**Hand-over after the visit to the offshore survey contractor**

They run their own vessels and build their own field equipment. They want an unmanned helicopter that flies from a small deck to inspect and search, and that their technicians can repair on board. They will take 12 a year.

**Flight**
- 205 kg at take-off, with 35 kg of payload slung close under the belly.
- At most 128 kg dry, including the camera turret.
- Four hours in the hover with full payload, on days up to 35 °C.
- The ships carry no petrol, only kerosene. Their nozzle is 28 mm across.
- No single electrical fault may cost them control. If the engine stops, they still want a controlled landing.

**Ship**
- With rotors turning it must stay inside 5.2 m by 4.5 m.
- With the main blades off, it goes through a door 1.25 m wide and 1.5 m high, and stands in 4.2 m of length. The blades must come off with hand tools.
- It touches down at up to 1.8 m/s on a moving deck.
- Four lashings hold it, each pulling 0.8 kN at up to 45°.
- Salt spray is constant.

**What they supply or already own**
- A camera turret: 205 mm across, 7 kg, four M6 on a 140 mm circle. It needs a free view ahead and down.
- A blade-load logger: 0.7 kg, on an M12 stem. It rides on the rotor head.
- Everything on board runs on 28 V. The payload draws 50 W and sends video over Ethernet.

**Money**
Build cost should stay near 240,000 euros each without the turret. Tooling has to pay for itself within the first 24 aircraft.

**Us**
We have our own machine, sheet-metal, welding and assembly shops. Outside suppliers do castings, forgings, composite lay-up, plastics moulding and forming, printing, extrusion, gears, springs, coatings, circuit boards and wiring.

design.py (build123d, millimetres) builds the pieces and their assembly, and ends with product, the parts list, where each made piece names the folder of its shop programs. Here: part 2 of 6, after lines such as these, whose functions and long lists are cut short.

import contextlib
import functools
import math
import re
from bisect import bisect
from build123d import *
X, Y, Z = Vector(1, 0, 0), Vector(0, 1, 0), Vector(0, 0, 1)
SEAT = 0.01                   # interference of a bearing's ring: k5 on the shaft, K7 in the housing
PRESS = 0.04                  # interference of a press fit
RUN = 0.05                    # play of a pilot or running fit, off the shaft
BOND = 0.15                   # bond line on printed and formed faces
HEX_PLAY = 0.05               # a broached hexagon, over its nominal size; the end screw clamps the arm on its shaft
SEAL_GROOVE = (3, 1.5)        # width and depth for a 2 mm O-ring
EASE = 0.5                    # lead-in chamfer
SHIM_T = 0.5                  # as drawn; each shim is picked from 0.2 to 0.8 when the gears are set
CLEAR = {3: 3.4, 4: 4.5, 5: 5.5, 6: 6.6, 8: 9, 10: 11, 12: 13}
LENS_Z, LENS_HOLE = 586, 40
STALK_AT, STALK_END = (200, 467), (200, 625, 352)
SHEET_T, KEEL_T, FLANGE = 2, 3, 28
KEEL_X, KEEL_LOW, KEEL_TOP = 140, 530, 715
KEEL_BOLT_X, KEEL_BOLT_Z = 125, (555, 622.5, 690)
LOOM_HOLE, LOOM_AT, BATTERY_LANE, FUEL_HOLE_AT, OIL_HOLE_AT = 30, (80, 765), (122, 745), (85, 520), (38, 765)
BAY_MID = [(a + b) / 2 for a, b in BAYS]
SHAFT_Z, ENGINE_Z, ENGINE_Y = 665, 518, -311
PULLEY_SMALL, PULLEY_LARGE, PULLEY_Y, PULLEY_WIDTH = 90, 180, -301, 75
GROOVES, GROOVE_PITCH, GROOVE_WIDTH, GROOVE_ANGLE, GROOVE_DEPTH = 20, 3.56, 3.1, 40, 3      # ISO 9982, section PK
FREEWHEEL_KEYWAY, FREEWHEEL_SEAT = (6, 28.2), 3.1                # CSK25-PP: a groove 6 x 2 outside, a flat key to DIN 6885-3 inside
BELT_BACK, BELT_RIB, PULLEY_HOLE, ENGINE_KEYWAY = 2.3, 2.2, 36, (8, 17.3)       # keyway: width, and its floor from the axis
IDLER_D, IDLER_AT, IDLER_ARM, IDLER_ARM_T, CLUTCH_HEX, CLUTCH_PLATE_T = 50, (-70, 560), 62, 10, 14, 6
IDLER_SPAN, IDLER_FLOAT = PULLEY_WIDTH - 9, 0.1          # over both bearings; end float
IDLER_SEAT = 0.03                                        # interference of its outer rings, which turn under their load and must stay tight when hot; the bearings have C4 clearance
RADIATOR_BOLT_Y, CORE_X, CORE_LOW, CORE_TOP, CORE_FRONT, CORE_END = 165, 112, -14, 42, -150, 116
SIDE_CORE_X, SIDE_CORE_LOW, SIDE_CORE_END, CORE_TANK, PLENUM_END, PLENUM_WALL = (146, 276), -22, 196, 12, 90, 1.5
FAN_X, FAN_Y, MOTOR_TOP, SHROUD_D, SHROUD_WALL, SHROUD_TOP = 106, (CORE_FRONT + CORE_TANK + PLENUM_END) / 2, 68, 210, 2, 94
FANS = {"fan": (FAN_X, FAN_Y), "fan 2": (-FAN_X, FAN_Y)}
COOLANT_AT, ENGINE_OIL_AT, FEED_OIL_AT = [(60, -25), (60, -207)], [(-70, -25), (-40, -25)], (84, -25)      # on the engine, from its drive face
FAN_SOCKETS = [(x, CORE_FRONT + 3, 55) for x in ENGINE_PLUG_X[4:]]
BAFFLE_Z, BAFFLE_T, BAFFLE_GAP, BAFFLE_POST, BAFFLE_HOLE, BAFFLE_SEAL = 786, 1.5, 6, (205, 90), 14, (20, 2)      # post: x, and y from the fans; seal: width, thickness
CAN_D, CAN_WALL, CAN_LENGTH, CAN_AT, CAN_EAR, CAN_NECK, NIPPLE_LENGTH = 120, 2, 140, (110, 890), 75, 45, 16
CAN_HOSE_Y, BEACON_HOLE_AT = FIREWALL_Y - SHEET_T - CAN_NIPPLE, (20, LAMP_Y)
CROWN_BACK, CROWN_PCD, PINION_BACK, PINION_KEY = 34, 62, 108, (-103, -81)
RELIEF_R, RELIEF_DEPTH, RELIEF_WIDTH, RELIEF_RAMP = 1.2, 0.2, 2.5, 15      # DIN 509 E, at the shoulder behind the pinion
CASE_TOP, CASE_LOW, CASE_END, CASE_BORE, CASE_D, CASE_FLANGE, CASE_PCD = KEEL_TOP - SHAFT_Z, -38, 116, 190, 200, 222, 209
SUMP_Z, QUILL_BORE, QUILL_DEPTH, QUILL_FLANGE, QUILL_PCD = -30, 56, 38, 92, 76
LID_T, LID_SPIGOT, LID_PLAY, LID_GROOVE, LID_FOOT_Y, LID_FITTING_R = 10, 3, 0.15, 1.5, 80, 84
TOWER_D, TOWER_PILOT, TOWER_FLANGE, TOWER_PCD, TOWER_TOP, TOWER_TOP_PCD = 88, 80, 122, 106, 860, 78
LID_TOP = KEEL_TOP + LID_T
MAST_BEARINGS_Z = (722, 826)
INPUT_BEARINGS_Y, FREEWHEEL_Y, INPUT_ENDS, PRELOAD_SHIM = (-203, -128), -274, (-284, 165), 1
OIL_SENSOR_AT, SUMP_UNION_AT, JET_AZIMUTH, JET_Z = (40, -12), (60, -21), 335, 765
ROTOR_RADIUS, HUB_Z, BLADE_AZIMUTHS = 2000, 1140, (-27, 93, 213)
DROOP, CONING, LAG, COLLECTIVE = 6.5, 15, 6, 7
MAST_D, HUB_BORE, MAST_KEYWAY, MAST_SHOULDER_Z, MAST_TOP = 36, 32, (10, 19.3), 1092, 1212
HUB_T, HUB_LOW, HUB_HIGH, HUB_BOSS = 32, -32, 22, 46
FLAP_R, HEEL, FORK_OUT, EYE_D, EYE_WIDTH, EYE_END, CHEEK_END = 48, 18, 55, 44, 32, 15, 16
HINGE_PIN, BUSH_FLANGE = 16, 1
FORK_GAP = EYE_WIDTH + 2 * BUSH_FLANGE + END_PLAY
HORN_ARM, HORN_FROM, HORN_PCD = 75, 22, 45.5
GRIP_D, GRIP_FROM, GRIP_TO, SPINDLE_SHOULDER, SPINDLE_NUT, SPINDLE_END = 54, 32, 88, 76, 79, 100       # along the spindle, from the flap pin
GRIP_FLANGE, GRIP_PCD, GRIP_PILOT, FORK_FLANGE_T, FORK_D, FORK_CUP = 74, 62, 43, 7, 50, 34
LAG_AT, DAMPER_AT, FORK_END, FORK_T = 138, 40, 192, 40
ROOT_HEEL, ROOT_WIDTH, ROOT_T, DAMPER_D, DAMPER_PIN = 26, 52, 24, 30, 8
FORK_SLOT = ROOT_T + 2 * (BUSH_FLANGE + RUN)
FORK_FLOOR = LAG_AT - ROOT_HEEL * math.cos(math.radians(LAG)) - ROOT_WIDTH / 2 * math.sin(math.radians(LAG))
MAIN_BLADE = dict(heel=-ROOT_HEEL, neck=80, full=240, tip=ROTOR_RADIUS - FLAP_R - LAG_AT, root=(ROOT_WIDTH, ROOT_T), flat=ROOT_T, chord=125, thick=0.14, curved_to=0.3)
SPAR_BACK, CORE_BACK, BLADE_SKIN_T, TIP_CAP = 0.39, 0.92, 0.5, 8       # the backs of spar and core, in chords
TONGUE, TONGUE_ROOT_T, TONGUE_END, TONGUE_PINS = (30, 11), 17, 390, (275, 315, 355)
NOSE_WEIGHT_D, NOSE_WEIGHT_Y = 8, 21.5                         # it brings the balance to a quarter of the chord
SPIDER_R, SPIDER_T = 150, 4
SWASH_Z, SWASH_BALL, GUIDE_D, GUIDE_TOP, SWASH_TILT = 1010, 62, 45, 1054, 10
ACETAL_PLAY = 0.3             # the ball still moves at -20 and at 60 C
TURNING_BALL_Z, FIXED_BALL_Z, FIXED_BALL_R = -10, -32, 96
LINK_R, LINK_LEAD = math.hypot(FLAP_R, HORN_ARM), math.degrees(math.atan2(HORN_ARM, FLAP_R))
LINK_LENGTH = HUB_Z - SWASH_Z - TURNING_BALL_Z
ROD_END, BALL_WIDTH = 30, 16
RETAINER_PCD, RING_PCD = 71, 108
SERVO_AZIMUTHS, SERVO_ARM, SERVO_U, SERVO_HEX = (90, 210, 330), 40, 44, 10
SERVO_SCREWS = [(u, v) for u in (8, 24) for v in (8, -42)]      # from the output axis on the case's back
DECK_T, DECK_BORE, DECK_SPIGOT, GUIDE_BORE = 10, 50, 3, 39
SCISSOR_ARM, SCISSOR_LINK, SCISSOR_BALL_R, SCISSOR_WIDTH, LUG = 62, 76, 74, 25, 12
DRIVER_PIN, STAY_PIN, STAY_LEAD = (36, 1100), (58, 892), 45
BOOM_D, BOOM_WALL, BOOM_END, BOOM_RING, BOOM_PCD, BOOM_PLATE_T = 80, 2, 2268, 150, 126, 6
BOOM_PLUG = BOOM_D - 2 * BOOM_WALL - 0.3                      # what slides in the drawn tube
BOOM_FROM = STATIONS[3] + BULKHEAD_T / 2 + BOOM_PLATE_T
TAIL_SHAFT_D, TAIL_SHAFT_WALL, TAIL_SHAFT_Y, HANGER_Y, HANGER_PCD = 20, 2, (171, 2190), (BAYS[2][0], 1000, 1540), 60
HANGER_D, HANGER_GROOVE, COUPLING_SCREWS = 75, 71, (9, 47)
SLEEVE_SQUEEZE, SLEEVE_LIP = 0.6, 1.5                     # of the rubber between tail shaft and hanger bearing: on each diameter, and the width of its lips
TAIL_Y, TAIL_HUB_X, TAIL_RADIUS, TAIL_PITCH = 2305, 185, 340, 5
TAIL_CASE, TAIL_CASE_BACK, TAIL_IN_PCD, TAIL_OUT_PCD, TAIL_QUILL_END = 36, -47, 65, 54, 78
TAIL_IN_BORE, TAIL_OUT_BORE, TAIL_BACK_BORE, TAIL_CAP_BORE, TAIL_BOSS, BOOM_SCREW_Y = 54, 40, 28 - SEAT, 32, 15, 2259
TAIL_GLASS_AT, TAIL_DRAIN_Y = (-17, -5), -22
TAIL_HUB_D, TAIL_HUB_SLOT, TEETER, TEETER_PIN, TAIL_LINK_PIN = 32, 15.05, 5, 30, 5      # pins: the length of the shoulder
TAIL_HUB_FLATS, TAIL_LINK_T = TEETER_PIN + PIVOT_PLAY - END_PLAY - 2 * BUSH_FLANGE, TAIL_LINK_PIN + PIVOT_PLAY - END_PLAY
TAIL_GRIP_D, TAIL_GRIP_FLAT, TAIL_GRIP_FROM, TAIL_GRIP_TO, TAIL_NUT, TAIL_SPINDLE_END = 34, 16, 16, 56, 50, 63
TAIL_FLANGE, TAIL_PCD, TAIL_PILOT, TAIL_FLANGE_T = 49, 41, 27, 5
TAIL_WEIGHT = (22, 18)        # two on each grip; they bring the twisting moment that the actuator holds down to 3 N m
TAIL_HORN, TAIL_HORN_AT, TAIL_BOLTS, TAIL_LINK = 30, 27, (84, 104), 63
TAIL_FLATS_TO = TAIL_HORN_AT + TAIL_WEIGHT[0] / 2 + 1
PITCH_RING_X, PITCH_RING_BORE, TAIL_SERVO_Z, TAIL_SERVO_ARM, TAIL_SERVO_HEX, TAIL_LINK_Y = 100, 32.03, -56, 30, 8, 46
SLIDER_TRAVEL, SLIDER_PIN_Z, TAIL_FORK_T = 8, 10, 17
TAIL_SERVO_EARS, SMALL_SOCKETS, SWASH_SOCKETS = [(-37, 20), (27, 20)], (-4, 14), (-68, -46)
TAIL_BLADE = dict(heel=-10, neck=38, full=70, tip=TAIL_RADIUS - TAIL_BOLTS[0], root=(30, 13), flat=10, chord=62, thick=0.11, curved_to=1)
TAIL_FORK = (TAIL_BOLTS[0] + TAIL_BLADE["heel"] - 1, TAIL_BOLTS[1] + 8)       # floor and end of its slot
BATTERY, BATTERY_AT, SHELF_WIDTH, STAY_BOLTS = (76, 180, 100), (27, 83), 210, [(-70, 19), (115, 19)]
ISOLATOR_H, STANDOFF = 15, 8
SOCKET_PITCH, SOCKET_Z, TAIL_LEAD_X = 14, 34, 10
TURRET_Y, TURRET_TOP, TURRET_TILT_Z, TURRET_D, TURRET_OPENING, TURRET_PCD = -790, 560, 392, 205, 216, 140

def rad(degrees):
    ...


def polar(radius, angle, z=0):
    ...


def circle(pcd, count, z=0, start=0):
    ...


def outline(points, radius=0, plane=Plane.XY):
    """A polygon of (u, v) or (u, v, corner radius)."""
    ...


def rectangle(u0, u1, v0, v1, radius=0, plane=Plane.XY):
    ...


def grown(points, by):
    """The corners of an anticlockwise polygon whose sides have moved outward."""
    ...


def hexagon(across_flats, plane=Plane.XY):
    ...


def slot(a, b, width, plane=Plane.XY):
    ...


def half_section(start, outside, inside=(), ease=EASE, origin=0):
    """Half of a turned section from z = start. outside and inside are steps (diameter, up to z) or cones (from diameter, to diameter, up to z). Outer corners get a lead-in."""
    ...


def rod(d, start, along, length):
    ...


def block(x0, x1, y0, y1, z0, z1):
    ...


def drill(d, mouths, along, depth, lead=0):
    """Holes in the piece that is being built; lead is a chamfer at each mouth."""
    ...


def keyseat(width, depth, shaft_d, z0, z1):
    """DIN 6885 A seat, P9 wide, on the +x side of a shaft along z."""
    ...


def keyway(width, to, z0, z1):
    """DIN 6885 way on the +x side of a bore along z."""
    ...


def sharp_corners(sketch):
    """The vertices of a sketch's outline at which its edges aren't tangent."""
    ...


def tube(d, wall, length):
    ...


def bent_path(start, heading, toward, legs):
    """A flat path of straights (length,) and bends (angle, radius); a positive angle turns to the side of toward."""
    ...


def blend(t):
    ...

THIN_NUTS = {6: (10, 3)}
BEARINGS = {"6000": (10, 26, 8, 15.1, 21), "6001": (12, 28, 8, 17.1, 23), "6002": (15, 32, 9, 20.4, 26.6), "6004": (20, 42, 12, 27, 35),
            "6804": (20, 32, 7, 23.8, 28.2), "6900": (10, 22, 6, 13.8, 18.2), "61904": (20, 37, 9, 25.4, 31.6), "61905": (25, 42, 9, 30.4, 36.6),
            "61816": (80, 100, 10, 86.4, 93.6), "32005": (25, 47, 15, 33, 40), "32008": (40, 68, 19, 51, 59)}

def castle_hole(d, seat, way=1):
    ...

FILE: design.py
def belt_legs():
    """The belt's datum line in (x, z) about the engine: where it starts, its heading, and its legs."""
    wheels = [(Vector(0, 0), PULLEY_SMALL / 2), (Vector(0, SHAFT_Z - ENGINE_Z), PULLEY_LARGE / 2), (Vector(IDLER_AT[0], IDLER_AT[1] - ENGINE_Z), IDLER_D / 2)]
    runs = []
    for (a, ra), (b, rb) in zip(wheels, wheels[1:] + wheels[:1]):
        lean = math.asin((rb - ra) / (b - a).length)
        runs.append((math.degrees(math.atan2((b - a).Y, (b - a).X) - lean), (b - a).length * math.cos(lean)))
    legs = []
    for (heading, length), (following, _), (_, r) in zip(runs, runs[1:] + runs[:1], wheels[1:] + wheels[:1]):
        legs += [(length,), ((following - heading) % 360, r)]
    return polar(PULLEY_SMALL / 2, runs[0][0] - 90), runs[0][0], legs


def groove_points(top, depth):
    """(height over the pulley's rim, place across it) of the V-grooves."""
    half = lambda h: GROOVE_WIDTH / 2 + h * math.tan(rad(GROOVE_ANGLE / 2))
    middles = [PULLEY_WIDTH / 2 + GROOVE_PITCH * (k - (GROOVES - 1) / 2) for k in range(GROOVES)]
    return [(h, m + s * half(h)) for m in middles for h, s in ((top, -1), (-depth, -1), (-depth, 1), (top, 1))]


def make_belt():
    start, heading, legs = belt_legs()
    ribs = groove_points(0.2, BELT_RIB)
    section = outline([*ribs, (BELT_BACK, ribs[-1][1]), (BELT_BACK, ribs[0][1])], plane=Plane(start, x_dir=polar(1, heading - 90), z_dir=-polar(1, heading)))
    with BuildPart() as part:
        sweep(section, bent_path(start, polar(1, heading), polar(1, heading + 90), legs))
    return part.part


BAFFLE_POSTS = [Vector(s * BAFFLE_POST[0], FAN_Y + t * BAFFLE_POST[1], BAFFLE_Z - KEEL_TOP) for t in (1, -1) for s in (1, -1)]


def make_radiator():
    """Three cores, between and beside the keel beams, with passes for coolant, engine oil and gearbox oil. Two guarded fans blow into one plenum over them. Its rails on z = 0."""
    mid, roof, bore, (inner, outer), front = BAY_MID[0], BAFFLE_Z - KEEL_TOP, SHROUD_D - 2 * SHROUD_WALL, SIDE_CORE_X, CORE_FRONT + CORE_TANK
    half = [(outer, front), (outer, SIDE_CORE_END - CORE_TANK), (inner, SIDE_CORE_END - CORE_TANK), (inner, PLENUM_END)]
    plenum, deck = half + [(-x, y) for x, y in half[::-1]], Plane.XY.offset(CORE_TOP)
    bars = [(u, math.sqrt(((SHROUD_D - SHROUD_WALL) / 2) ** 2 - u * u)) for u in range(-95, 96, 10)]
    with BuildPart() as part:
        extrude([rectangle(s * 105, s * 135, -RADIATOR_BOLT_Y - 12, RADIATOR_BOLT_Y + 12, 6) for s in (1, -1)], 3)
        extrude(rectangle(-CORE_X, CORE_X, CORE_FRONT, CORE_END, 4), CORE_TOP)
        extrude(rectangle(-96, 96, CORE_FRONT, CORE_END, 4), CORE_LOW)
        add([block(-88, 40, y - 3, y + 3, CORE_LOW, 0) for y in range(-130, 71, 20)], mode=Mode.SUBTRACT)
        for s in (1, -1):
            low = Plane.XY.offset(SIDE_CORE_LOW)
            extrude(rectangle(s * inner, s * outer, CORE_FRONT, SIDE_CORE_END, 4, low), CORE_TOP - SIDE_CORE_LOW)
            extrude([rectangle(s * (inner + 8), s * (outer - 8), y - 3, y + 3, 0, low) for y in range(-130, 171, 20)], 14, mode=Mode.SUBTRACT)
            extrude(rectangle(s * CORE_X, s * inner, front, PLENUM_END, 0, deck), -PLENUM_WALL)      # the tunnel's roof
            extrude(rectangle(s * (CORE_X - 24), s * (inner + 24), CORE_FRONT, front, 0, deck), roof - CORE_TOP)      # flow and return of the side core
        extrude(outline(plenum, 4, deck), roof - CORE_TOP)
        extrude(outline(grown(plenum, -PLENUM_WALL), 4, deck), roof - CORE_TOP - PLENUM_WALL, mode=Mode.SUBTRACT)
        for x, y in FANS.values():
            add([rod(SHROUD_D, (x, y, roof), Z, SHROUD_TOP - roof), rod(70, (x, y, CORE_TOP), Z, MOTOR_TOP - CORE_TOP)])
            drill(bore, [(x, y, SHROUD_TOP)], -Z, SHROUD_TOP - roof + PLENUM_WALL)
            add([block(x + u - 1, x + u + 1, y - v, y + v, SHROUD_TOP - 2.5, SHROUD_TOP - 0.5) for u, v in bars])
            drill(12.06, [(x, y, MOTOR_TOP)], -Z, 14)
        add([*(rod(12, p, Y, front - p[1]) for p in FAN_SOCKETS), rod(10, (4 - CAN_AT[0], CAN_HOSE_Y - mid, CORE_TOP), Z, 8), *(rod(12, p, -Z, p.Z - CORE_TOP) for p in BAFFLE_POSTS)])
        add([rod(d, (x, ENGINE_Y + y - mid, CORE_LOW), -Z, 14) for d, ports in ((22, COOLANT_AT), (12, ENGINE_OIL_AT)) for x, y in ports])
        x, z = OIL_HOLE_AT[0], OIL_HOLE_AT[1] - KEEL_TOP
        add([block(x - 13, x + 13, CORE_END - 8, CORE_END, CORE_TOP, z + 7), *(rod(8, (x + s * 6, CORE_END, z), Y, 12) for s in (1, -1))])
        drill(5, BAFFLE_POSTS, -Z, 14)
        drill(CLEAR[6], [(s * KEEL_BOLT_X, t * RADIATOR_BOLT_Y, 0) for s in (1, -1) for t in (1, -1)], Z, 3)
    return part.part


def make_impeller():
    """Its motor's face is z = 0."""
    with BuildPart() as part:
        revolve(half_section(-13.9, [(12, 0.1), (70, 22)]), Axis.Z)
        with PolarLocations(65, 7):
            with Locations((0, 0, 12)):
                Box(68, 36, 2, rotation=(25, 0, 0))
    return part.part


def make_inline_unit(d, length):
    """A pump or filter along y, in its foot clamp."""
    with BuildPart() as part:
        add([rod(d, (0, -length / 2, d / 2 + 2), Y, length), rod(8, (0, -length / 2 - 18, d / 2 + 2), Y, length + 36), block(-12, 12, -12, 12, 0, 10), block(-33, 33, -12, 12, 0, 3)])
        drill(CLEAR[5], [(s * 27, 0, 0) for s in (1, -1)], Z, 3)
    return part.part


def make_battery():
    """With moulded feet and its socket."""
    width, length, height = BATTERY
    with BuildPart() as part:
        extrude(rectangle(-width / 2, width / 2, -length / 2, length / 2, 4), height)
        extrude(rectangle(-width / 2, width / 2, -length / 2 - 18, length / 2 + 18, 4), 6)
        add(rod(22, (0, -length / 2, height - 25), -Y, 10))
        drill(CLEAR[6], [(0, s * (length / 2 + 10), 0) for s in (1, -1)], Z, 6)
    return part.part


def make_box_unit(width, length, height, rear_sockets=()):
    """A sealed, flanged avionics unit with a socket in front for each lane."""
    with BuildPart() as part:
        extrude(rectangle(-width / 2, width / 2, -length / 2, length / 2, 4), height)
        extrude(rectangle(-width / 2 - 14, width / 2 + 14, -14, 14, 3), 3)
        add([rod(12, (s * SOCKET_PITCH / 2, -length / 2, SOCKET_Z), -Y, 10) for s in (1, -1)] + [rod(12, (x, length / 2, SOCKET_Z), Y, 10) for x in rear_sockets])
        add([block(x - 1.5, x + 1.5, -length / 2, length / 2, height - 4, height) for x in range(10 - width // 2, width // 2 - 5, 10)], mode=Mode.SUBTRACT)
        drill(CLEAR[4], [(s * (width / 2 + 8), 0, 0) for s in (1, -1)], Z, 3)
    return part.part


def make_standoff():
    with BuildPart() as part:
        revolve(half_section(0, [(4.2, STANDOFF)], [(3, STANDOFF)], 0), Axis.Z)
    return part.part


def make_turret_base():
    """Its mounting face on z = 0."""
    with BuildPart() as part:
        revolve(half_section(-40, [(170, 0)], [(100.06, -15), (0, 0)], 1), Axis.Z)
        add(rod(24, (0, 0, 0), Z, 14))
        drill(6, circle(TURRET_PCD, 4, 0, 45), -Z, 14)
    return part.part


def make_turret_yoke():
    """The tilt axis is x."""
    radius, top = TURRET_D / 2, TURRET_TOP - TURRET_TILT_Z - 40.1
    with BuildPart() as part:
        revolve(outline([(0, -84), (radius, -84, 70), (radius, top, 3), (50, top), (50, top + 25), (0, top + 25)], plane=Plane.XZ), Axis.Z)
        add([rod(180, (-61, 0, 0), X, 122), block(-61, 61, -radius - 1, radius + 1, -radius, 50)], mode=Mode.SUBTRACT)
        drill(40.06, [(-80, 0, 0)], X, 160)
    return part.part


def make_turret_ball():
    """The sensor head; its windows look along -y."""
    with BuildPart() as part:
        revolve(outline([(-79.9, 0), (79.9, 0), (79.9, 20), (60, 20), (60, 78, 6), (0, 92, 220), (-60, 78, 6), (-60, 20), (-79.9, 20)]), Axis.X)
        drill(46, [(-20, -90, -8)], Y, 14)
        drill(26, [(30, -90, 18), (30, -90, -22)], Y, 14)
    return part.part


def make_nose_camera():
    with BuildPart() as part:
        revolve(half_section(-60, [(LENS_HOLE - 0.2, 0), (50, 3)], [(0, -4), (30, 42, 3)]), Axis.Z)
    return part.part


def make_lamp(stem, d, height):
    """A panel lamp, switch or capped socket, its seat on z = 0."""
    with BuildPart() as part:
        revolve(half_section(-8, [(stem, 0), (d, height)], ease=0), Axis.Z)
        fillet(part.edges().sort_by(Axis.Z)[-1], 0.45 * min(d, 2 * height - 4))
    return part.part


def make_landing_camera():
    """On its stalk, in the aircraft's frame."""
    seat, head = stalk_seat() * up(0.1), Vector(STALK_END)
    knee = seat.position + outward(seat) * 16
    with BuildPart() as part:
        add(seat * make_lamp(11.8, 34, 22))
        add(rod(13, knee, head - knee, (head - knee).length))
        extrude(rectangle(-22, 22, -17, 17, 6, Plane(head - Y * 14, x_dir=X, z_dir=Y)), 40)
        drill(18, [head + Vector(8, -14, 0)], Y, 2)
    return part.part


def make_whip(length):
    with BuildPart() as part:
        revolve(half_section(-8, [(6, 0), (14, 26), (14, 6, 36), (6, length)]), Axis.Z)
    return part.part


def make_telemetry_unit():
    """The rotor's measuring unit, screwed into the mast."""
    with BuildPart() as part:
        revolve(half_section(-18 - SPIDER_T, [(12, 0), (56, 20)]), Axis.Z)
        extrude(rectangle(-38, 38, -38, 38, 20, Plane.XY.offset(20)), 84)
        fillet(part.faces().sort_by(Axis.Z)[-1].edges(), 10)
        add([rod(56, (0, -46, 66), Y, 92), *(rod(14, p, Z, 18) for p in circle(36, 3, 100))])
    return part.part


# ================================================================ belt stage
def grooved_rim(d):
    """The outside of a pulley, as steps for half_section."""
    points = [(0, 0), *groove_points(0, GROOVE_DEPTH), (0, PULLEY_WIDTH)]
    return [(d + 2 * a[0], d + 2 * b[0], b[1]) for a, b in zip(points, points[1:])]


def make_engine_pulley():
    with BuildPart() as part:
        revolve(half_section(0, grooved_rim(PULLEY_SMALL), [(28 + 0.02, PULLEY_WIDTH - 12), (56, PULLEY_WIDTH)]), Axis.Z)
        keyway(*ENGINE_KEYWAY, 0, PULLEY_WIDTH)
    return part.part


def make_upper_pulley():
    web = FREEWHEEL_Y - PULLEY_Y
    with BuildPart() as part:
        revolve(half_section(0, grooved_rim(PULLEY_LARGE), [(160, web), (52 - PRESS, web + 30), (46, web + 32), (160, PULLEY_WIDTH)]), Axis.Z)
        drill(PULLEY_HOLE, circle(106, 6, PULLEY_WIDTH, 30), -Z, PULLEY_WIDTH)
        keyway(*FREEWHEEL_KEYWAY, 0, PULLEY_WIDTH)
    return part.part


def make_idler():
    with BuildPart() as part:
        revolve(half_section(0, grooved_rim(IDLER_D), [(28 - IDLER_SEAT, 8), (24, IDLER_SPAN - 8), (28 - IDLER_SEAT, IDLER_SPAN), (30, PULLEY_WIDTH)]), Axis.Z)
    return part.part


def make_idler_axle():
    """The arm's face is z = 0. The end washer seats on the axle, so that its screw doesn't load the bearings."""
    end = IDLER_SPAN + 2 + IDLER_FLOAT
    with BuildPart() as part:
        revolve(half_section(-IDLER_ARM_T, [(10, -3), (8.2, 0), (17, 2), (12 + SEAT, 10), (11.6, IDLER_SPAN - 6), (12 + SEAT, end)], [(0, IDLER_SPAN - 16), (6, end)]), Axis.Z)
    return part.part


def make_idler_arm():
    with BuildPart() as part:
        extrude(slot((0, 0), (IDLER_ARM, 0), 28), IDLER_ARM_T)
        extrude(hexagon(CLUTCH_HEX + HEX_PLAY), IDLER_ARM_T, mode=Mode.SUBTRACT)
        drill(10, [(IDLER_ARM, 0, 0)], Z, IDLER_ARM_T)
    return part.part


# ================================================================ main gearbox, about the apex of its gears
def case_plan(diameter):
    with BuildSketch() as plan:
        Circle(diameter / 2)
        Rectangle(-2 * CASE_LOW, 2 * CASE_END)
        fillet([v for v in sharp_corners(plan) if abs(v.Y) < CASE_END - 1], 11)
    return plan.sketch


def sealed_spigot(d, groove_from):
    """Steps for half_section, up to a flange at z = 0."""
    width, depth = SEAL_GROOVE
    return [(d - RUN, groove_from), (d - 2 * depth, groove_from + width), (d - RUN, 0)]


def make_gear_case():
    with BuildPart() as part:
        extrude(rectangle(CASE_LOW, -CASE_LOW, -CASE_END, CASE_END, 0, Plane.XY.offset(CASE_LOW)), CASE_TOP - CASE_LOW)
        extrude(Plane.XY.offset(5) * case_plan(CASE_D), CASE_TOP - 5)
        extrude(Plane.XY.offset(CASE_TOP - 13) * case_plan(CASE_FLANGE), 13)
        drill(CASE_BORE, [(0, 0, CASE_TOP)], -Z, CASE_TOP - 10, EASE)
        extrude(rectangle(-30, 30, -91, 91, 13, Plane.XY.offset(SUMP_Z)), 10 - SUMP_Z, mode=Mode.SUBTRACT)
        for s in (1, -1):
            drill(QUILL_BORE, [(0, s * CASE_END, 0)], Y * -s, QUILL_DEPTH, EASE)
            drill(6, [(p.X, s * CASE_END, p.Y) for p in circle(QUILL_PCD, 4, 0, 45)], Y * -s, 16)
        drill(6, circle(CASE_PCD, 8, CASE_TOP, 22.5), -Z, 13)
        drill(16, [(-CASE_LOW, *OIL_SENSOR_AT)], -X, 9)
        drill(10, [(CASE_LOW, *SUMP_UNION_AT)], X, 9)
        drill(12, [(0, -30, CASE_LOW)], Z, 9)          # magnetic plug
    return part.part


def make_gear_case_lid():
    """Its four feet carry the lift into the keel beams."""
    feet = [Vector(s * KEEL_BOLT_X, t * LID_FOOT_Y) for s in (1, -1) for t in (1, -1)]
    with BuildPart() as part:
        with BuildSketch() as plan:
            Circle(CASE_FLANGE / 2)
            add([slot(foot * 0.5, foot, 28) for foot in feet])
            fillet(sharp_corners(plan), 14)
        extrude(amount=LID_T)
        revolve(half_section(-LID_SPIGOT, [(CASE_BORE - LID_PLAY, 0)], ease=0), Axis.Z)
        revolve(half_section(0, [(CASE_BORE + 6, LID_GROOVE)], [(CASE_BORE - LID_PLAY, LID_GROOVE)], 0), Axis.Z, mode=Mode.SUBTRACT)      # O-ring 190 x 2
        drill(TOWER_PILOT, [(0, 0, LID_T)], -Z, LID_T + LID_SPIGOT, EASE)
        drill(CLEAR[8], feet, Z, LID_T)
        drill(CLEAR[6], circle(CASE_PCD, 8, 0, 22.5), Z, LID_T)
        drill(6, circle(TOWER_PCD, 6, LID_T), -Z, LID_T + LID_SPIGOT)
        drill(10, circle(2 * LID_FITTING_R, 3, LID_T, SERVO_AZIMUTHS[0] + 25), -Z, LID_T + LID_SPIGOT)     # breather and two pickups
    return part.part


def make_mast_tower():
    """Cooled oil comes in above the lower bearing and runs down through it onto the gears; the upper bearing runs in grease."""
    low, high, top = (z - LID_TOP for z in (*MAST_BEARINGS_Z, TOWER_TOP))
    with BuildPart() as part:
        revolve(half_section(-8, [*sealed_spigot(TOWER_PILOT, -6), (TOWER_FLANGE, 9), (TOWER_D, top)], [(68 - SEAT, low + 19), (62, high), (68 - SEAT, top)]), Axis.Z)
        drill(CLEAR[6], circle(TOWER_PCD, 6), Z, 9)
        drill(5, circle(TOWER_TOP_PCD, 6, TOWER_TOP - LID_TOP), -Z, 14)
        drill(10, [polar(TOWER_D / 2, JET_AZIMUTH, JET_Z - LID_TOP)], -polar(1, JET_AZIMUTH), 15)
    return part.part


def make_mast():
    """z = 0 is the apex of the gears."""
    flange_z, (low, high), nut = SHAFT_Z + CROWN_BACK + SHIM_T, MAST_BEARINGS_Z, HUB_Z + HUB_HIGH
    with BuildPart() as part:
        revolve(half_section(flange_z - 8, [(40 - 0.02, flange_z), (80, flange_z + 10), (49, low), (40 + SEAT, low + 19), (39.4, high), (40 + SEAT, high + 16), (37.6, high + 20), (40, high + 30),
                                            (MAST_D, MAST_SHOULDER_Z), (HUB_BORE - 0.02, nut - 2), (27.6, nut + 1), (30, nut + 25), (26, MAST_TOP)],
                             [(20, flange_z + 200), (0, MAST_TOP - 24), (12, MAST_TOP)], origin=SHAFT_Z), Axis.Z)
        keyseat(10, 5, HUB_BORE, MAST_SHOULDER_Z + 3 - SHAFT_Z, MAST_SHOULDER_Z + 59 - SHAFT_Z)
        drill(8, circle(CROWN_PCD, 6, flange_z - SHAFT_Z), Z, 10)
        castle_hole(30, nut - SHAFT_Z)
    return part.part


def make_input_shaft():
    """z is the aircraft's y. The pinion's hub overhangs a rounded relief, and the keyseat begins beyond it."""
    front, back = INPUT_BEARINGS_Y
    seat, seat_from = 20 + PRESS, RELIEF_WIDTH - PINION_BACK
    neck, neck_to = seat - 2 * RELIEF_DEPTH, seat_from - RELIEF_DEPTH / math.tan(rad(RELIEF_RAMP))
    with BuildPart() as part:
        revolve(half_section(INPUT_ENDS[0], [(25, FREEWHEEL_Y - 1), (22.6, FREEWHEEL_Y + 2), (25 + SEAT, front + 15), (24.6, back), (25 + SEAT, back + 15), (32, -PINION_BACK),
                                             (neck, neck_to), (neck, seat, seat_from), (seat, -66), (19.6, CASE_END - 12), (20 + SEAT, CASE_END), (20 - 0.01, INPUT_ENDS[1])]), Axis.Z)
        fillet(part.edges().filter_by(GeomType.CIRCLE).filter_by_position(Axis.Z, -PINION_BACK - EASE / 2, -PINION_BACK + EASE / 2).sort_by(SortBy.RADIUS)[0], RELIEF_R)
        keyseat(8, FREEWHEEL_SEAT, 25, FREEWHEEL_Y + 4, FREEWHEEL_Y + 29)
        keyseat(6, 3.5, 20, *PINION_KEY)
    return part.part


def make_input_quill():
    """z runs forward from its shim."""
    front, back = (-y - CASE_END - SHIM_T for y in INPUT_BEARINGS_Y)
    with BuildPart() as part:
        revolve(half_section(-7, [*sealed_spigot(QUILL_BORE, -5), (QUILL_FLANGE, 8), (60, front + 12)], [(47 - SEAT, back), (42, front - 15), (47 - SEAT, front + 12)]), Axis.Z)
        drill(CLEAR[6], circle(QUILL_PCD, 4, 0, 45), Z, 8)
    return part.part


def gear_shim(outside, bore, screw, spots):
    with BuildPart() as part:
        with BuildSketch():
            Circle(outside / 2)
            Circle(bore / 2, mode=Mode.SUBTRACT)
        extrude(amount=SHIM_T)
        drill(CLEAR[screw], spots, Z, SHIM_T)
    return part.part


def make_quill_shim():
    """It sets the pinion's distance from the apex."""
    return gear_shim(QUILL_FLANGE, QUILL_BORE + 0.5, 6, circle(QUILL_PCD, 4, 0, 45))


def make_crown_shim():
    """It sets the backlash."""
    return gear_shim(80, 40.5, 8, circle(CROWN_PCD, 6))


def make_rear_cover():
    with BuildPart() as part:
        revolve(half_section(-12, [*sealed_spigot(QUILL_BORE, -5), (QUILL_FLANGE, 8), (48, 14)], [(42 - SEAT, 0), (36, 4), (30, 7), (35 - PRESS, 14)]), Axis.Z)
        drill(CLEAR[6], circle(QUILL_PCD, 4, 0, 45), Z, 8)
    return part.part


def make_bearing_spacer():
    with BuildPart() as part:
        length = INPUT_BEARINGS_Y[1] - INPUT_BEARINGS_Y[0] - 15 - PRELOAD_SHIM
        revolve(half_section(0, [(30, length)], [(25.1, length)]), Axis.Z)
    return part.part


def make_seal_sleeve():
    with BuildPart() as part:
        length = INPUT_BEARINGS_Y[0] - FREEWHEEL_Y - 30
        revolve(half_section(0, [(32, length)], [(25.1, length)]), Axis.Z)
    return part.part

# ================================================================ swashplate and its actuators
def make_actuator_deck():
    with BuildPart() as part:
        with BuildSketch():
            Circle(70)
            add([rectangle(SERVO_U - 24, SERVO_U + 32, -SERVO_ARM - 52, -SERVO_ARM + 18, 3).rotate(Axis.Z, a) for a in SERVO_AZIMUTHS])
        extrude(amount=DECK_T)
        fillet([e for e in part.edges().filter_by(Axis.Z) if abs(math.hypot(e.center().X, e.center().Y) - 70) < 0.01 and abs(e.center().Y) > 1], 7)
        revolve(half_section(-DECK_SPIGOT, [(68 - RUN, 0)], ease=0), Axis.Z)
        drill(DECK_BORE, [(0, 0, DECK_T)], -Z, DECK_T, EASE)
        drill(40, [(0, 0, 0)], -Z, DECK_SPIGOT)
        drill(CLEAR[5], circle(TOWER_TOP_PCD, 6) + [Vector(SERVO_U + u, v - SERVO_ARM).rotate(Axis.Z, a) for a in SERVO_AZIMUTHS for u, v in SERVO_SCREWS], Z, DECK_T)
        drill(5, [Vector(STAY_PIN[0], s * 16).rotate(Axis.Z, SERVO_AZIMUTHS[0] + STAY_LEAD) for s in (1, -1)], Z, DECK_T)
    return part.part


def make_swash_guide():
    top = GUIDE_TOP - TOWER_TOP - DECK_T
    with BuildPart() as part:
        revolve(half_section(-3, [(DECK_BORE - RUN, 0), (90, 5), (GUIDE_D - ACETAL_PLAY, top)], [(GUIDE_BORE, top)]), Axis.Z)
        drill(CLEAR[5], circle(TOWER_TOP_PCD, 6), Z, 5)
    return part.part


def make_swash_ball():
    with BuildPart() as part:
        Sphere((SWASH_BALL - ACETAL_PLAY) / 2)
        revolve(half_section(-19, [(80, 19)], [(GUIDE_D, 19)]), Axis.Z, mode=Mode.INTERSECT)
    return part.part


def make_fixed_ring():
    """About the ball's centre; its first arm points along x."""
    with BuildPart() as part:
        with BuildSketch(Plane.XY.offset(FIXED_BALL_Z - 6)) as plan:
            Circle(50)
            add([rectangle(0, FIXED_BALL_R - BALL_WIDTH / 2, -8, 8).rotate(Axis.Z, 120 * k) for k in range(3)])
            add(rectangle(0, SCISSOR_BALL_R + 7, -BALL_WIDTH / 2 - LUG, -BALL_WIDTH / 2).rotate(Axis.Z, STAY_LEAD))
            fillet([v for v in sharp_corners(plan) if math.hypot(v.X, v.Y) < 51], 6)
        extrude(amount=12)
        revolve(half_section(FIXED_BALL_Z, [(86, -20), (80 + SEAT, 0)]), Axis.Z)
        Sphere(SWASH_BALL / 2, mode=Mode.SUBTRACT)
        revolve(half_section(FIXED_BALL_Z - 6, [(SWASH_BALL + 1, -18), (56, 0)], ease=0), Axis.Z, mode=Mode.SUBTRACT)
        drill(4, circle(RETAINER_PCD, 6), -Z, 12)
        for k in range(3):
            drill(6, [polar(FIXED_BALL_R - BALL_WIDTH / 2, 120 * k, FIXED_BALL_Z)], -polar(1, 120 * k), 18)
        drill(6, [Vector(SCISSOR_BALL_R, -BALL_WIDTH / 2, FIXED_BALL_Z).rotate(Axis.Z, STAY_LEAD)], polar(1, STAY_LEAD - 90), LUG)
    return part.part


def make_ball_retainer():
    with BuildPart() as part:
        revolve(half_section(0, [(86, 11)]), Axis.Z)
        Sphere(SWASH_BALL / 2, mode=Mode.SUBTRACT)
        drill(CLEAR[4], circle(RETAINER_PCD, 6), Z, 11)
    return part.part


def make_turning_ring():
    """x lies under a blade; the arms lead it."""
    with BuildPart() as part:
        with BuildSketch(Plane.XY.offset(TURNING_BALL_Z - 6)) as plan:
            Circle(58)
            add([rectangle(0, LINK_R - BALL_WIDTH / 2, -8, 8).rotate(Axis.Z, LINK_LEAD + 120 * k) for k in range(3)])
            add(rectangle(0, SCISSOR_BALL_R + 7, -BALL_WIDTH / 2 - LUG, -BALL_WIDTH / 2))
            fillet([v for v in sharp_corners(plan) if math.hypot(v.X, v.Y) < 59], 6)
        extrude(amount=12)
        revolve(half_section(-23, [(115, 0)]), Axis.Z)
        drill(100 - SEAT, [(0, 0, 0)], -Z, 20, EASE)
        drill(95, [(0, 0, 0)], -Z, 23)
        drill(3, circle(RING_PCD, 6, 0, 30), -Z, 10)
        for k in range(3):
            drill(6, [polar(LINK_R - BALL_WIDTH / 2, LINK_LEAD + 120 * k, TURNING_BALL_Z)], -polar(1, LINK_LEAD + 120 * k), 18)
        drill(6, [(SCISSOR_BALL_R, -BALL_WIDTH / 2, TURNING_BALL_Z)], -Y, LUG)
    return part.part


def make_bearing_retainer():
    with BuildPart() as part:
        with BuildSketch():
            Circle(58)
            Circle(47.5, mode=Mode.SUBTRACT)
        extrude(amount=SHEET_T)
        drill(CLEAR[3], circle(RING_PCD, 6, 0, 30), Z, SHEET_T)
    return part.part


def make_actuator_arm():
    with BuildPart() as part:
        extrude(slot((0, 0), (SERVO_ARM, 0), 20), 10)
        extrude(hexagon(SERVO_HEX + HEX_PLAY), 10, mode=Mode.SUBTRACT)
        drill(6, [(SERVO_ARM, 0, 0)], Z, 10)
    return part.part


ROD_HALF = LINK_LENGTH / 2 - ROD_END - THIN_NUTS[6][1] - 3


def make_control_rod():
    """Pitch links and actuator rods are alike."""
    half = ROD_HALF
    with BuildPart() as part:
        revolve(half_section(-half - 18, [(6, -half - 2), (4.6, -half), (10, half), (4.6, half + 2), (6, half + 18)]), Axis.Z)
        drill(3.5, [(-5, 0, 0)], X, 10)      # a tommy bar holds it while its nuts are locked
    return part.part


def make_scissor_arm():
    """Its pins lie along z."""
    with BuildPart() as part:
        extrude(slot((0, 0), (SCISSOR_ARM, 0), 14), SCISSOR_WIDTH / 2, both=True)
        for x0, x1 in ((-20, 16), (SCISSOR_ARM - 20, SCISSOR_ARM + 20)):
            extrude(rectangle(x0, x1, -LUG / 2 - RUN, LUG / 2 + RUN, 3.5, Plane.XZ), 8, both=True, mode=Mode.SUBTRACT)
        drill(6, [(x, 0, -SCISSOR_WIDTH / 2) for x in (0, SCISSOR_ARM)], Z, SCISSOR_WIDTH)
    return part.part


def make_scissor_link():
    with BuildPart() as part:
        extrude(outline([(-7, -7, 7), (SCISSOR_LINK - ROD_END, -6), (SCISSOR_LINK - ROD_END, 6), (-7, 7, 6.5)]), LUG / 2, both=True)
        drill(6, [(0, 0, -LUG / 2)], Z, LUG)
        drill(6, [(SCISSOR_LINK - ROD_END, 0, 0)], -X, 17)
    return part.part


def make_stay_bracket():
    """Its pin lies along y."""
    pin = STAY_PIN[1] - TOWER_TOP - DECK_T
    with BuildPart() as part:
        extrude(outline([(-22, 0), (22, 0), (22, 5), (LUG / 2, 5, 3.5), (LUG / 2, pin + 7), (-LUG / 2, pin + 7), (-LUG / 2, 5, 3.5), (-22, 5)], plane=Plane.YZ), 7, both=True)
        drill(6, [(0, -LUG / 2, pin)], Y, LUG)
        drill(CLEAR[5], [(0, s * 16, 0) for s in (1, -1)], Z, 8)
    return part.part


def make_swash_driver():
    height = HUB_Z + HUB_LOW - MAST_SHOULDER_Z
    with BuildPart() as part:
        with BuildSketch() as plan:
            Circle(HUB_BOSS / 2)
            add(rectangle(0, DRIVER_PIN[0] + 7, -LUG / 2, LUG / 2))
            fillet([v for v in sharp_corners(plan) if v.X < 30], 4.5)
        extrude(amount=height)
        drill(HUB_BORE, [(0, 0, height)], -Z, height, EASE)
        keyway(*MAST_KEYWAY, 0, height)
        drill(6, [(DRIVER_PIN[0], -LUG / 2, DRIVER_PIN[1] - MAST_SHOULDER_Z)], Y, LUG)
    return part.part


# ================================================================ rotor head
def make_hub():
    """The middle of each slot's floor is the flap stop; its corners are relieved."""
    floor, tip, relief = FLAP_R - HEEL, FLAP_R + CHEEK_END, 4.5
    cheek = [(tip, -FORK_OUT / 2, 3), (tip, -FORK_GAP / 2, 0), (floor - relief, -FORK_GAP / 2, relief), (floor - relief, 2 * relief - FORK_GAP / 2, relief), (floor, 2 * relief - FORK_GAP / 2, 0)]
    arm = [(FORK_OUT / 2 / math.tan(rad(60)), -FORK_OUT / 2, 10), *cheek, *((u, -v, r) for u, v, r in cheek[::-1])]
    with BuildPart() as part:
        extrude(outline([(*tuple(Vector(u, v).rotate(Axis.Z, 120 * k))[:2], r) for k in range(3) for u, v, r in arm]), HUB_T / 2, both=True)
        revolve(half_section(HUB_LOW, [(HUB_BOSS, HUB_HIGH)], ease=0), Axis.Z)
        drill(HUB_BORE, [(0, 0, HUB_HIGH)], -Z, HUB_HIGH - HUB_LOW, EASE)
        keyway(*MAST_KEYWAY, HUB_LOW, HUB_HIGH)
        for k in range(3):
            drill(HINGE_PIN, [Vector(FLAP_R, -FORK_OUT / 2).rotate(Axis.Z, 120 * k)], polar(1, 90 + 120 * k), FORK_OUT)
    return part.part


def spindle_blank():
    return half_section(-19, [(EYE_D, EYE_END - 1), (25, GRIP_FROM), (20 - 0.01, SPINDLE_SHOULDER), (13.8, SPINDLE_NUT), (16, SPINDLE_END)])


def make_spindle():
    """Along z from the flap pin, which lies along y; -x is up. The two faces of its heel are the droop and coning stops."""
    droop, cone, r = rad(DROOP), rad(CONING), EYE_D / 2 + 2
    apex = HEEL / math.cos((droop + cone) / 2)
    heel = [(r, (r * math.sin(droop) - HEEL) / math.cos(droop)), (apex * math.sin((droop - cone) / 2), -apex * math.cos((droop - cone) / 2), 40), (-r, (r * math.sin(cone) - HEEL) / math.cos(cone))]
    with BuildPart() as part:
        revolve(spindle_blank(), Axis.Z)
        add([block(-r, r, y, y + 10, -20, EYE_END) for y in (EYE_WIDTH / 2, -EYE_WIDTH / 2 - 10)], mode=Mode.SUBTRACT)
        extrude(outline([*heel, (-r, -25), (r, -25)], plane=Plane.XZ), r, both=True, mode=Mode.SUBTRACT)
        drill(HINGE_PIN + 2, [(0, -EYE_WIDTH / 2, 0)], Y, EYE_WIDTH)
        castle_hole(16, SPINDLE_NUT)
    return part.part


def make_grip():
    """z is measured from the flap pin. The dowel in its flange sets the blade's pitch against the horn."""
    with BuildPart() as part:
        revolve(half_section(GRIP_FROM, [(GRIP_D, GRIP_TO - 10), (GRIP_FLANGE, GRIP_TO)],
                             [(37 - SEAT, GRIP_FROM + 9), (28, GRIP_FROM + 17), (40.2, GRIP_FROM + 31), (42 - SEAT, SPINDLE_SHOULDER + 1), (GRIP_PILOT, GRIP_TO)]), Axis.Z)
        drill(4, circle(HORN_PCD, 4, GRIP_FROM, 45), Z, 12)
        drill(6, circle(GRIP_PCD, 6, GRIP_TO, COLLECTIVE), -Z, 10)
        drill(5, [polar(GRIP_PCD / 2, COLLECTIVE + 90, GRIP_TO)], -Z, 10)
    return part.part


def make_pitch_horn():
    """It also retains the grip's inner bearing."""
    tip = HORN_ARM - BALL_WIDTH / 2
    with BuildPart() as part:
        with BuildSketch(Plane.XY.offset(HORN_FROM)) as plan:
            Circle(28)
            add(outline([(-16, 0), (16, 0), (7, tip - 17, 10), (7, tip), (-7, tip), (-7, tip - 17, 10)]))
            fillet([v for v in sharp_corners(plan) if v.Y < 30], 8)
        extrude(amount=GRIP_FROM - HORN_FROM)
        add(block(-7, 7, tip - 14, tip, -8, HORN_FROM))
        drill(33, [(0, 0, HORN_FROM)], Z, GRIP_FROM - HORN_FROM)
        drill(CLEAR[4], circle(HORN_PCD, 4, HORN_FROM, 45), Z, GRIP_FROM - HORN_FROM)
        drill(6, [(0, tip, 0)], -Y, 14)
    return part.part


def blade_fork_blank():
    return half_section(GRIP_TO - 3, [(GRIP_PILOT - RUN, GRIP_TO), (GRIP_FLANGE, GRIP_TO + FORK_FLANGE_T), (FORK_D, LAG_AT), (FORK_D, 44, FORK_END)])


def make_blade_fork():
    """It caps the spindle's nut. The floor of its slot is the lag stop."""
    with BuildPart() as part:
        revolve(blade_fork_blank(), Axis.Z)
        drill(FORK_CUP, [(0, 0, SPINDLE_END + 2)], -Z, 20)
        add([block(x, x + 10, -30, 30, FORK_FLOOR, FORK_END) for x in (FORK_T / 2, -FORK_T / 2 - 10)], mode=Mode.SUBTRACT)
        add(block(-FORK_SLOT / 2, FORK_SLOT / 2, -30, 30, FORK_FLOOR, FORK_END), mode=Mode.SUBTRACT)
        drill(HINGE_PIN, [(-FORK_T / 2, 0, LAG_AT)], X, FORK_T)
        drill(DAMPER_PIN, [(-FORK_T / 2, 0, LAG_AT + DAMPER_AT)], X, FORK_T)
        drill(CLEAR[6], circle(GRIP_PCD, 6, GRIP_TO), Z, FORK_FLANGE_T)
        drill(5 + RUN, [polar(GRIP_PCD / 2, 90, GRIP_TO)], Z, FORK_FLANGE_T)
    return part.part


def airfoil(u, thick):
    """Half thickness of a NACA four-digit section, in chords, at u of the chord."""
    return 5 * thick * (0.2969 * math.sqrt(u) - 0.126 * u - 0.3516 * u ** 2 + 0.2843 * u ** 3 - 0.1015 * u ** 4)


def blade_half(b, u):
    """Half the blade's thickness at u of its chord; behind curved_to its faces run straight to the trailing edge."""
    curve = lambda u: b["chord"] * airfoil(u, b["thick"]) + 0.3 * u
    bend = b["curved_to"]
    return curve(u) if u < bend + 1e-6 else curve(bend) + (BLADE_SKIN_T + 0.05 - curve(bend)) * (u - bend) / (1 - bend)


def chord_point(b, u, side, less=0):
    return Vector(0, b["chord"] * (0.25 - u), side * (blade_half(b, u) - less))


def blade_point(b, x, turn):
    """A point on a blade at span x. turn runs from -1 at the lower trailing edge through 0 at the nose to 1 at the upper one; y is ahead."""
    angle, side = abs(turn) * math.pi, math.copysign(1, turn)
    u, (width, height) = turn ** 2, b["root"]
    root = Vector(0, width / 2 * math.cos(angle), side * (height / 2 - 0.6) * math.sin(angle) * (1 + 0.35 * math.cos(angle) ** 2) + side * 0.6 * u)
    return root + (chord_point(b, u, side) - root) * blend((x - b["neck"]) / (b["full"] - b["neck"])) + X * x


def blade_section(b, x):
    points = [blade_point(b, x, k / 16) for k in range(-16, 17)]
    return Wire([Edge.make_spline(points, parameters=list(range(33))), Edge.make_line(points[-1], points[0])])


def blade_stations(b):
    return [b["heel"], *(b["neck"] + (b["full"] - b["neck"]) * k / 6 for k in range(7)), b["tip"]]


def tongue_room(x, thickness=TONGUE[1], width=TONGUE[0]):
    return rectangle(-width / 2 - 0.2, width / 2 + 0.2, -thickness / 2 - 0.2, thickness / 2 + 0.2, 0.5, Plane.YZ.offset(x))


SPAR_FROM, SPAR_TO = MAIN_BLADE["full"] + BOND, MAIN_BLADE["tip"] - TIP_CAP - BOND
SKIN_SLOPE = (chord_point(MAIN_BLADE, 1, 1) - chord_point(MAIN_BLADE, MAIN_BLADE["curved_to"], 1)).normalized()


def make_blade_root():
    """Along x from the lag bolt, like the main blade's cuff, spar and core. Its tongue tapers through the cuff, and is bonded and pinned in the spar."""
    b, (width, thickness) = MAIN_BLADE, TONGUE
    side = [(b["heel"], b["flat"] / 2), (b["neck"] - 14, b["flat"] / 2), (b["neck"] - 5, TONGUE_ROOT_T / 2, 9), (b["full"] - 5, thickness / 2), (TONGUE_END, thickness / 2)]
    with BuildPart() as part:
        extrude(outline(side + [(p[0], -p[1], *p[2:]) for p in side[::-1]], plane=Plane.XZ), ROOT_WIDTH / 2, both=True)
        add([block(b["neck"], TONGUE_END, y, y + 20, -20, 20) for y in (width / 2, -width / 2 - 20)], mode=Mode.SUBTRACT)
        for d, spans in ((HINGE_PIN + 2, [0]), (DAMPER_D, [DAMPER_AT]), (6, TONGUE_PINS)):
            drill(d, [(x, 0, -20) for x in spans], Z, 40)
    return part.part


def make_blade_cuff():
    with BuildPart() as part:
        add(Solid.make_loft([blade_section(MAIN_BLADE, x) for x in blade_stations(MAIN_BLADE)[1:-1]]))
        add(block(0, MAIN_BLADE["neck"] + BOND, -40, 40, -20, 20), mode=Mode.SUBTRACT)
        loft([tongue_room(MAIN_BLADE["neck"] - 5, TONGUE_ROOT_T), tongue_room(MAIN_BLADE["full"] - 5), tongue_room(MAIN_BLADE["full"] + 1)], ruled=True, mode=Mode.SUBTRACT)
    return part.part


def spar_section():
    """The blade's nose, with a rebate for each skin, a cell for the tongue and a bore for the weight."""
    b, sunk = MAIN_BLADE, BLADE_SKIN_T + 0.1
    nose = [chord_point(b, b["curved_to"] * (k / 10) ** 2, math.copysign(1, k)) + X * SPAR_FROM for k in range(-10, 11)]
    back = [chord_point(b, u, side, sunk) + X * SPAR_FROM for u, side in ((b["curved_to"], 1), (SPAR_BACK, 1), (SPAR_BACK, -1), (b["curved_to"], -1))]
    rim = Wire([Edge.make_spline(nose, parameters=list(range(21))), *(Edge.make_line(p, q) for p, q in zip([nose[-1], *back], [*back, nose[0]]))])
    return Face(rim, [tongue_room(SPAR_FROM).outer_wire(), Wire.make_circle(NOSE_WEIGHT_D / 2 + BOND, Plane((SPAR_FROM, NOSE_WEIGHT_Y, 0), z_dir=X))])


def make_blade_spar():
    with BuildPart() as part:
        extrude(spar_section(), SPAR_TO - SPAR_FROM, dir=X)
        drill(6, [(x, 0, -20) for x in TONGUE_PINS], Z, 40)
    return part.part


def core_section():
    b, sunk = MAIN_BLADE, BLADE_SKIN_T + 0.1
    return Face(Wire.make_polygon([chord_point(b, u, side, sunk) + Vector(SPAR_FROM, -BOND) for u, side in ((SPAR_BACK, 1), (CORE_BACK, 1), (CORE_BACK, -1), (SPAR_BACK, -1))]))


def make_blade_core():
    """Rigid foam behind the spar; it keeps the skins in shape."""
    with BuildPart() as part:
        extrude(core_section(), SPAR_TO - SPAR_FROM, dir=X)
    return part.part


def make_blade_skin():
    """About the middle of its span; y runs aft from its front edge."""
    half = (SPAR_TO - SPAR_FROM) / 2
    with BuildPart() as part:
        extrude(rectangle(-half, half, 0.2, MAIN_BLADE["chord"] * (1 - MAIN_BLADE["curved_to"]) + 0.3), BLADE_SKIN_T)
    return part.part


def make_nose_weight():
    with BuildPart() as part:
        Cylinder(NOSE_WEIGHT_D / 2, SPAR_TO - SPAR_FROM - 1)
    return part.part


def make_blade_tip():
    """x = 0 is the face that closes the blade."""
    with BuildPart() as part:
        extrude(Face(blade_section(MAIN_BLADE, MAIN_BLADE["tip"])).moved(Location(-X * MAIN_BLADE["tip"])), TIP_CAP, dir=X)
        extrude(rectangle(-TONGUE[0] / 2, TONGUE[0] / 2, -TONGUE[1] / 2, TONGUE[1] / 2, 1, Plane.YZ), -25)
    return part.part


def make_spider():
    """It carries the leads from the measuring unit out to the blades."""
    with BuildPart() as part:
        arm = [(22, -38, 30), (SPIDER_R, -11, 8), (SPIDER_R, 11, 8)]
        extrude(outline([(*tuple(Vector(u, v).rotate(Axis.Z, 120 * k))[:2], r) for k in range(3) for u, v, r in arm]), SPIDER_T)
        drill(12.2, [(0, 0, 0)], Z, SPIDER_T)
        drill(22, circle(120, 3), Z, SPIDER_T)
        drill(10, circle(200, 3) + circle(2 * SPIDER_R - 28, 3), Z, SPIDER_T)
    return part.part


# ================================================================ tail drive
def make_boom():
    with BuildPart() as part:
        add(tube(BOOM_D, BOOM_WALL, BOOM_END - BOOM_FROM - 3))
        for p in circle(BOOM_D, 4, BOOM_SCREW_Y - BOOM_FROM - 3):
            drill(CLEAR[5], [p], Vector(-p.X, -p.Y), 4)
    return part.part


def make_boom_ring():
    with BuildPart() as part:
        revolve(half_section(0, [(BOOM_RING, 6), (92, BOOM_D + 5, 70)], [(BOOM_D - 6, 3), (BOOM_D + 0.2, 70)]), Axis.Z)
        drill(CLEAR[6], circle(BOOM_PCD, 8, 0, 22.5), Z, 6)
    return part.part


def make_tail_shaft():
    return tube(TAIL_SHAFT_D, TAIL_SHAFT_WALL, TAIL_SHAFT_Y[1] - TAIL_SHAFT_Y[0])


def make_hanger():
    """The first is screwed to the rear bulkhead; the others float in the boom on O-rings, and line up with the shaft."""
    with BuildPart() as part:
        revolve(half_section(0, [(HANGER_D, 4), (HANGER_GROOVE, 8), (HANGER_D, 12)], [(37, 3), (42 - SEAT, 12)]), Axis.Z)
        drill(5, circle(HANGER_PCD, 3, 0, 90), Z, 12)
        drill(9, circle(HANGER_PCD - 3, 3, 0, 30), Z, 12)
    return part.part


def make_shaft_sleeve():
    """As moulded: it grips the shaft, fills the bearing's bore, and has a lip on each face of the inner ring."""
    bore, _, width, *_ = BEARINGS["61905"]
    with BuildPart() as part:
        revolve(half_section(-SLEEVE_LIP, [(bore + 2, 0), (bore + SLEEVE_SQUEEZE, width), (bore + 2, width + SLEEVE_LIP)], [(TAIL_SHAFT_D - SLEEVE_SQUEEZE, width + SLEEVE_LIP)], 0), Axis.Z)
    return part.part


def make_tail_gear_case():
    """About the apex of its gears, which dip in oil."""
    with BuildPart() as part:
        extrude(rectangle(-TAIL_CASE, TAIL_CASE, -TAIL_CASE, TAIL_CASE, 6, Plane.YZ.offset(TAIL_CASE_BACK)), TAIL_CASE - TAIL_CASE_BACK)
        add(rod(TAIL_CAP_BORE + 8, (TAIL_CASE_BACK, 0, 0), -X, TAIL_BOSS))
        drill(TAIL_CAP_BORE, [(TAIL_CASE_BACK - TAIL_BOSS, 0, 0)], X, TAIL_BOSS, EASE)
        drill(10, [(0, 0, TAIL_CASE)], -Z, 11)                    # filler and breather
        drill(12, [(0, TAIL_DRAIN_Y, -TAIL_CASE)], Z, 11)         # magnetic plug
        drill(16, [(TAIL_GLASS_AT[0], TAIL_CASE, TAIL_GLASS_AT[1])], -Y, 14)
        drill(TAIL_IN_BORE, [(0, -TAIL_CASE, 0)], Y, TAIL_CASE + 22, EASE)
        drill(TAIL_OUT_BORE, [(TAIL_CASE, 0, 0)], -X, 2 * TAIL_CASE, EASE)
        drill(24, [(TAIL_CASE_BACK, 0, 0)], X, 12)
        drill(TAIL_BACK_BORE, [(TAIL_CASE_BACK, 0, 0)], X, 8, EASE)
        drill(4, [(p.X, -TAIL_CASE, p.Y) for p in circle(TAIL_IN_PCD, 4, 0, 45)], Y, 14)
        drill(4, [(TAIL_CASE, p.X, p.Y) for p in circle(TAIL_OUT_PCD, 4, 0, 45)], -X, 10)
        drill(4, [(x, y, -TAIL_CASE) for x, y in TAIL_SERVO_EARS], Z, 10)
    return part.part


def make_tail_input_quill():
    """z runs forward from the case's face; it also plugs the boom."""
    with BuildPart() as part:
        revolve(half_section(-7, [*sealed_spigot(TAIL_IN_BORE, -5), (BOOM_PLUG, 24), (42, 44)], [(32 - SEAT, 5), (26 - PRESS, 13), (22, 34), (27, 35), (32 - SEAT, 44)]), Axis.Z)
        drill(CLEAR[4], circle(TAIL_IN_PCD, 4, 0, 45), Z, 24)
        for p in circle(BOOM_D - 2 * BOOM_WALL, 4, TAIL_Y - TAIL_CASE - BOOM_SCREW_Y):
            drill(5, [p], Vector(-p.X, -p.Y), 14)
    return part.part


def make_tail_output_quill():
    end = TAIL_QUILL_END - TAIL_CASE
    with BuildPart() as part:
        revolve(half_section(-7, [*sealed_spigot(TAIL_OUT_BORE, -5), (64, 5), (45, 39, end)], [(23, end - 17), (26 - PRESS, end - 9), (32 - SEAT, end)]), Axis.Z)
        drill(CLEAR[4], circle(TAIL_OUT_PCD, 4, 0, 45), Z, 5)
    return part.part


def make_tail_input_shaft():
    """z runs forward from the apex."""
    with BuildPart() as part:
        revolve(half_section(13, [(12 + SEAT, 32.2), (15 + SEAT, 50), (14.6, 71), (15 + SEAT, 80), (20, 83), (15, 109)]), Axis.Z)
        drill(4, [(0, -7, 26.5)], Y, 14)
    return part.part


def make_tail_rotor_shaft():
    """z is the aircraft's x."""
    with BuildPart() as part:
        revolve(half_section(TAIL_CASE_BACK + 0.2, [(12 + SEAT, -14), (14.6, TAIL_QUILL_END - 18), (15 + SEAT, TAIL_QUILL_END), (20, TAIL_QUILL_END + 3), (15 - 0.02, TAIL_HUB_X + 19)],
                             [(5, TAIL_CASE_BACK + 12), (0, TAIL_HUB_X + 19)]), Axis.Z)
        drill(4, [(0, -7, -31)], Y, 14)
        drill(6, [(0, -8, TAIL_HUB_X)], Y, 16)
        pin = PITCH_RING_X + SLIDER_PIN_Z      # the slider's pin runs in this groove, which turns it and ends its travel
        extrude(slot((pin - SLIDER_TRAVEL, 0), (pin + SLIDER_TRAVEL, 0), 4.1, Plane((5, 0, 0), x_dir=Z, z_dir=X)), 4, dir=X, mode=Mode.SUBTRACT)
    return part.part


def tail_hub_blank():
    arm = [(TAIL_HUB_D, 14), (13.5, TAIL_GRIP_FROM), (10 + SEAT, TAIL_GRIP_FROM + 6), (10 - 0.01, TAIL_NUT - 1), (8.6, TAIL_NUT + 1), (10, TAIL_SPINDLE_END)]
    other = [(d, -z) for (d, _), (_, z) in zip(arm[:0:-1], arm[-2::-1])]
    return half_section(-TAIL_SPINDLE_END, other + arm)


def make_tail_hub():
    """Its spindles lie along z, the shaft along x. It teeters about y, and the ends of its slot are the stops; the horns, ahead of the blades and outboard of the pin, damp it."""
    reach = TAIL_HUB_D / 2 * math.tan(rad(TEETER))
    with BuildPart() as part:
        revolve(tail_hub_blank(), Axis.Z)
        add([block(-20, 20, y, y + 10, -15, 15) for y in (TAIL_HUB_FLATS / 2, -TAIL_HUB_FLATS / 2 - 10)], mode=Mode.SUBTRACT)
        extrude(slot((0, -reach), (0, reach), TAIL_HUB_SLOT, Plane.YZ), TAIL_HUB_D, both=True, mode=Mode.SUBTRACT)
        drill(8, [(0, -TAIL_HUB_FLATS / 2, 0)], Y, TAIL_HUB_FLATS)
        for way in (1, -1):
            castle_hole(10, TAIL_NUT, way)
    return part.part


def make_tail_grip():
    """Its three flats seat the horn post and the counterweights."""
    base = TAIL_GRIP_FROM
    with BuildPart() as part:
        revolve(half_section(base, [(TAIL_GRIP_D, TAIL_GRIP_TO - 7), (TAIL_FLANGE, TAIL_GRIP_TO)],
                             [(22 - SEAT, base + 6), (16, base + 17.5), (24.2, base + 25), (26 - SEAT, TAIL_NUT + 1), (TAIL_PILOT, TAIL_GRIP_TO)]), Axis.Z)
        for angle in (0, 90, 180):
            add(block(TAIL_GRIP_FLAT, 20, -20, 20, base, TAIL_FLATS_TO).rotate(Axis.Z, angle), mode=Mode.SUBTRACT)
            drill(6, [polar(TAIL_GRIP_FLAT, angle, TAIL_HORN_AT)], -polar(1, angle), 10)
        drill(4, circle(TAIL_PCD, 4, TAIL_GRIP_TO, TAIL_PITCH + 45), -Z, 7)
        drill(3, [polar(TAIL_PCD / 2, TAIL_PITCH, TAIL_GRIP_TO)], -Z, 7)
    return part.part


def make_tail_counterweight():
    d, length = TAIL_WEIGHT
    with BuildPart() as part:
        revolve(half_section(0, [(d, length)]), Axis.Z)
        drill(6.1, [(0, 0, 0)], Z, length)
    return part.part


def tail_fork_blank():
    floor, end = TAIL_FORK
    return half_section(TAIL_GRIP_TO - 2.5, [(TAIL_PILOT - RUN, TAIL_GRIP_TO), (TAIL_FLANGE, TAIL_GRIP_TO + TAIL_FLANGE_T), (32, floor), (32, 26, end)], [(21, TAIL_SPINDLE_END + 1), (0, end)])


def make_tail_fork():
    floor, end = TAIL_FORK
    with BuildPart() as part:
        revolve(tail_fork_blank(), Axis.Z)
        add([block(x, x + 10, -20, 20, floor, end) for x in (TAIL_FORK_T / 2, -TAIL_FORK_T / 2 - 10)], mode=Mode.SUBTRACT)
        add(block(-TAIL_BLADE["flat"] / 2 - 0.02, TAIL_BLADE["flat"] / 2 + 0.02, -20, 20, floor, end), mode=Mode.SUBTRACT)
        drill(6.1, [(-TAIL_FORK_T / 2, 0, z) for z in TAIL_BOLTS], X, TAIL_FORK_T)
        drill(CLEAR[4], circle(TAIL_PCD, 4, TAIL_GRIP_TO, 45), Z, TAIL_FLANGE_T)
        drill(3 + RUN, [(TAIL_PCD / 2, 0, TAIL_GRIP_TO)], Z, TAIL_FLANGE_T)
    return part.part
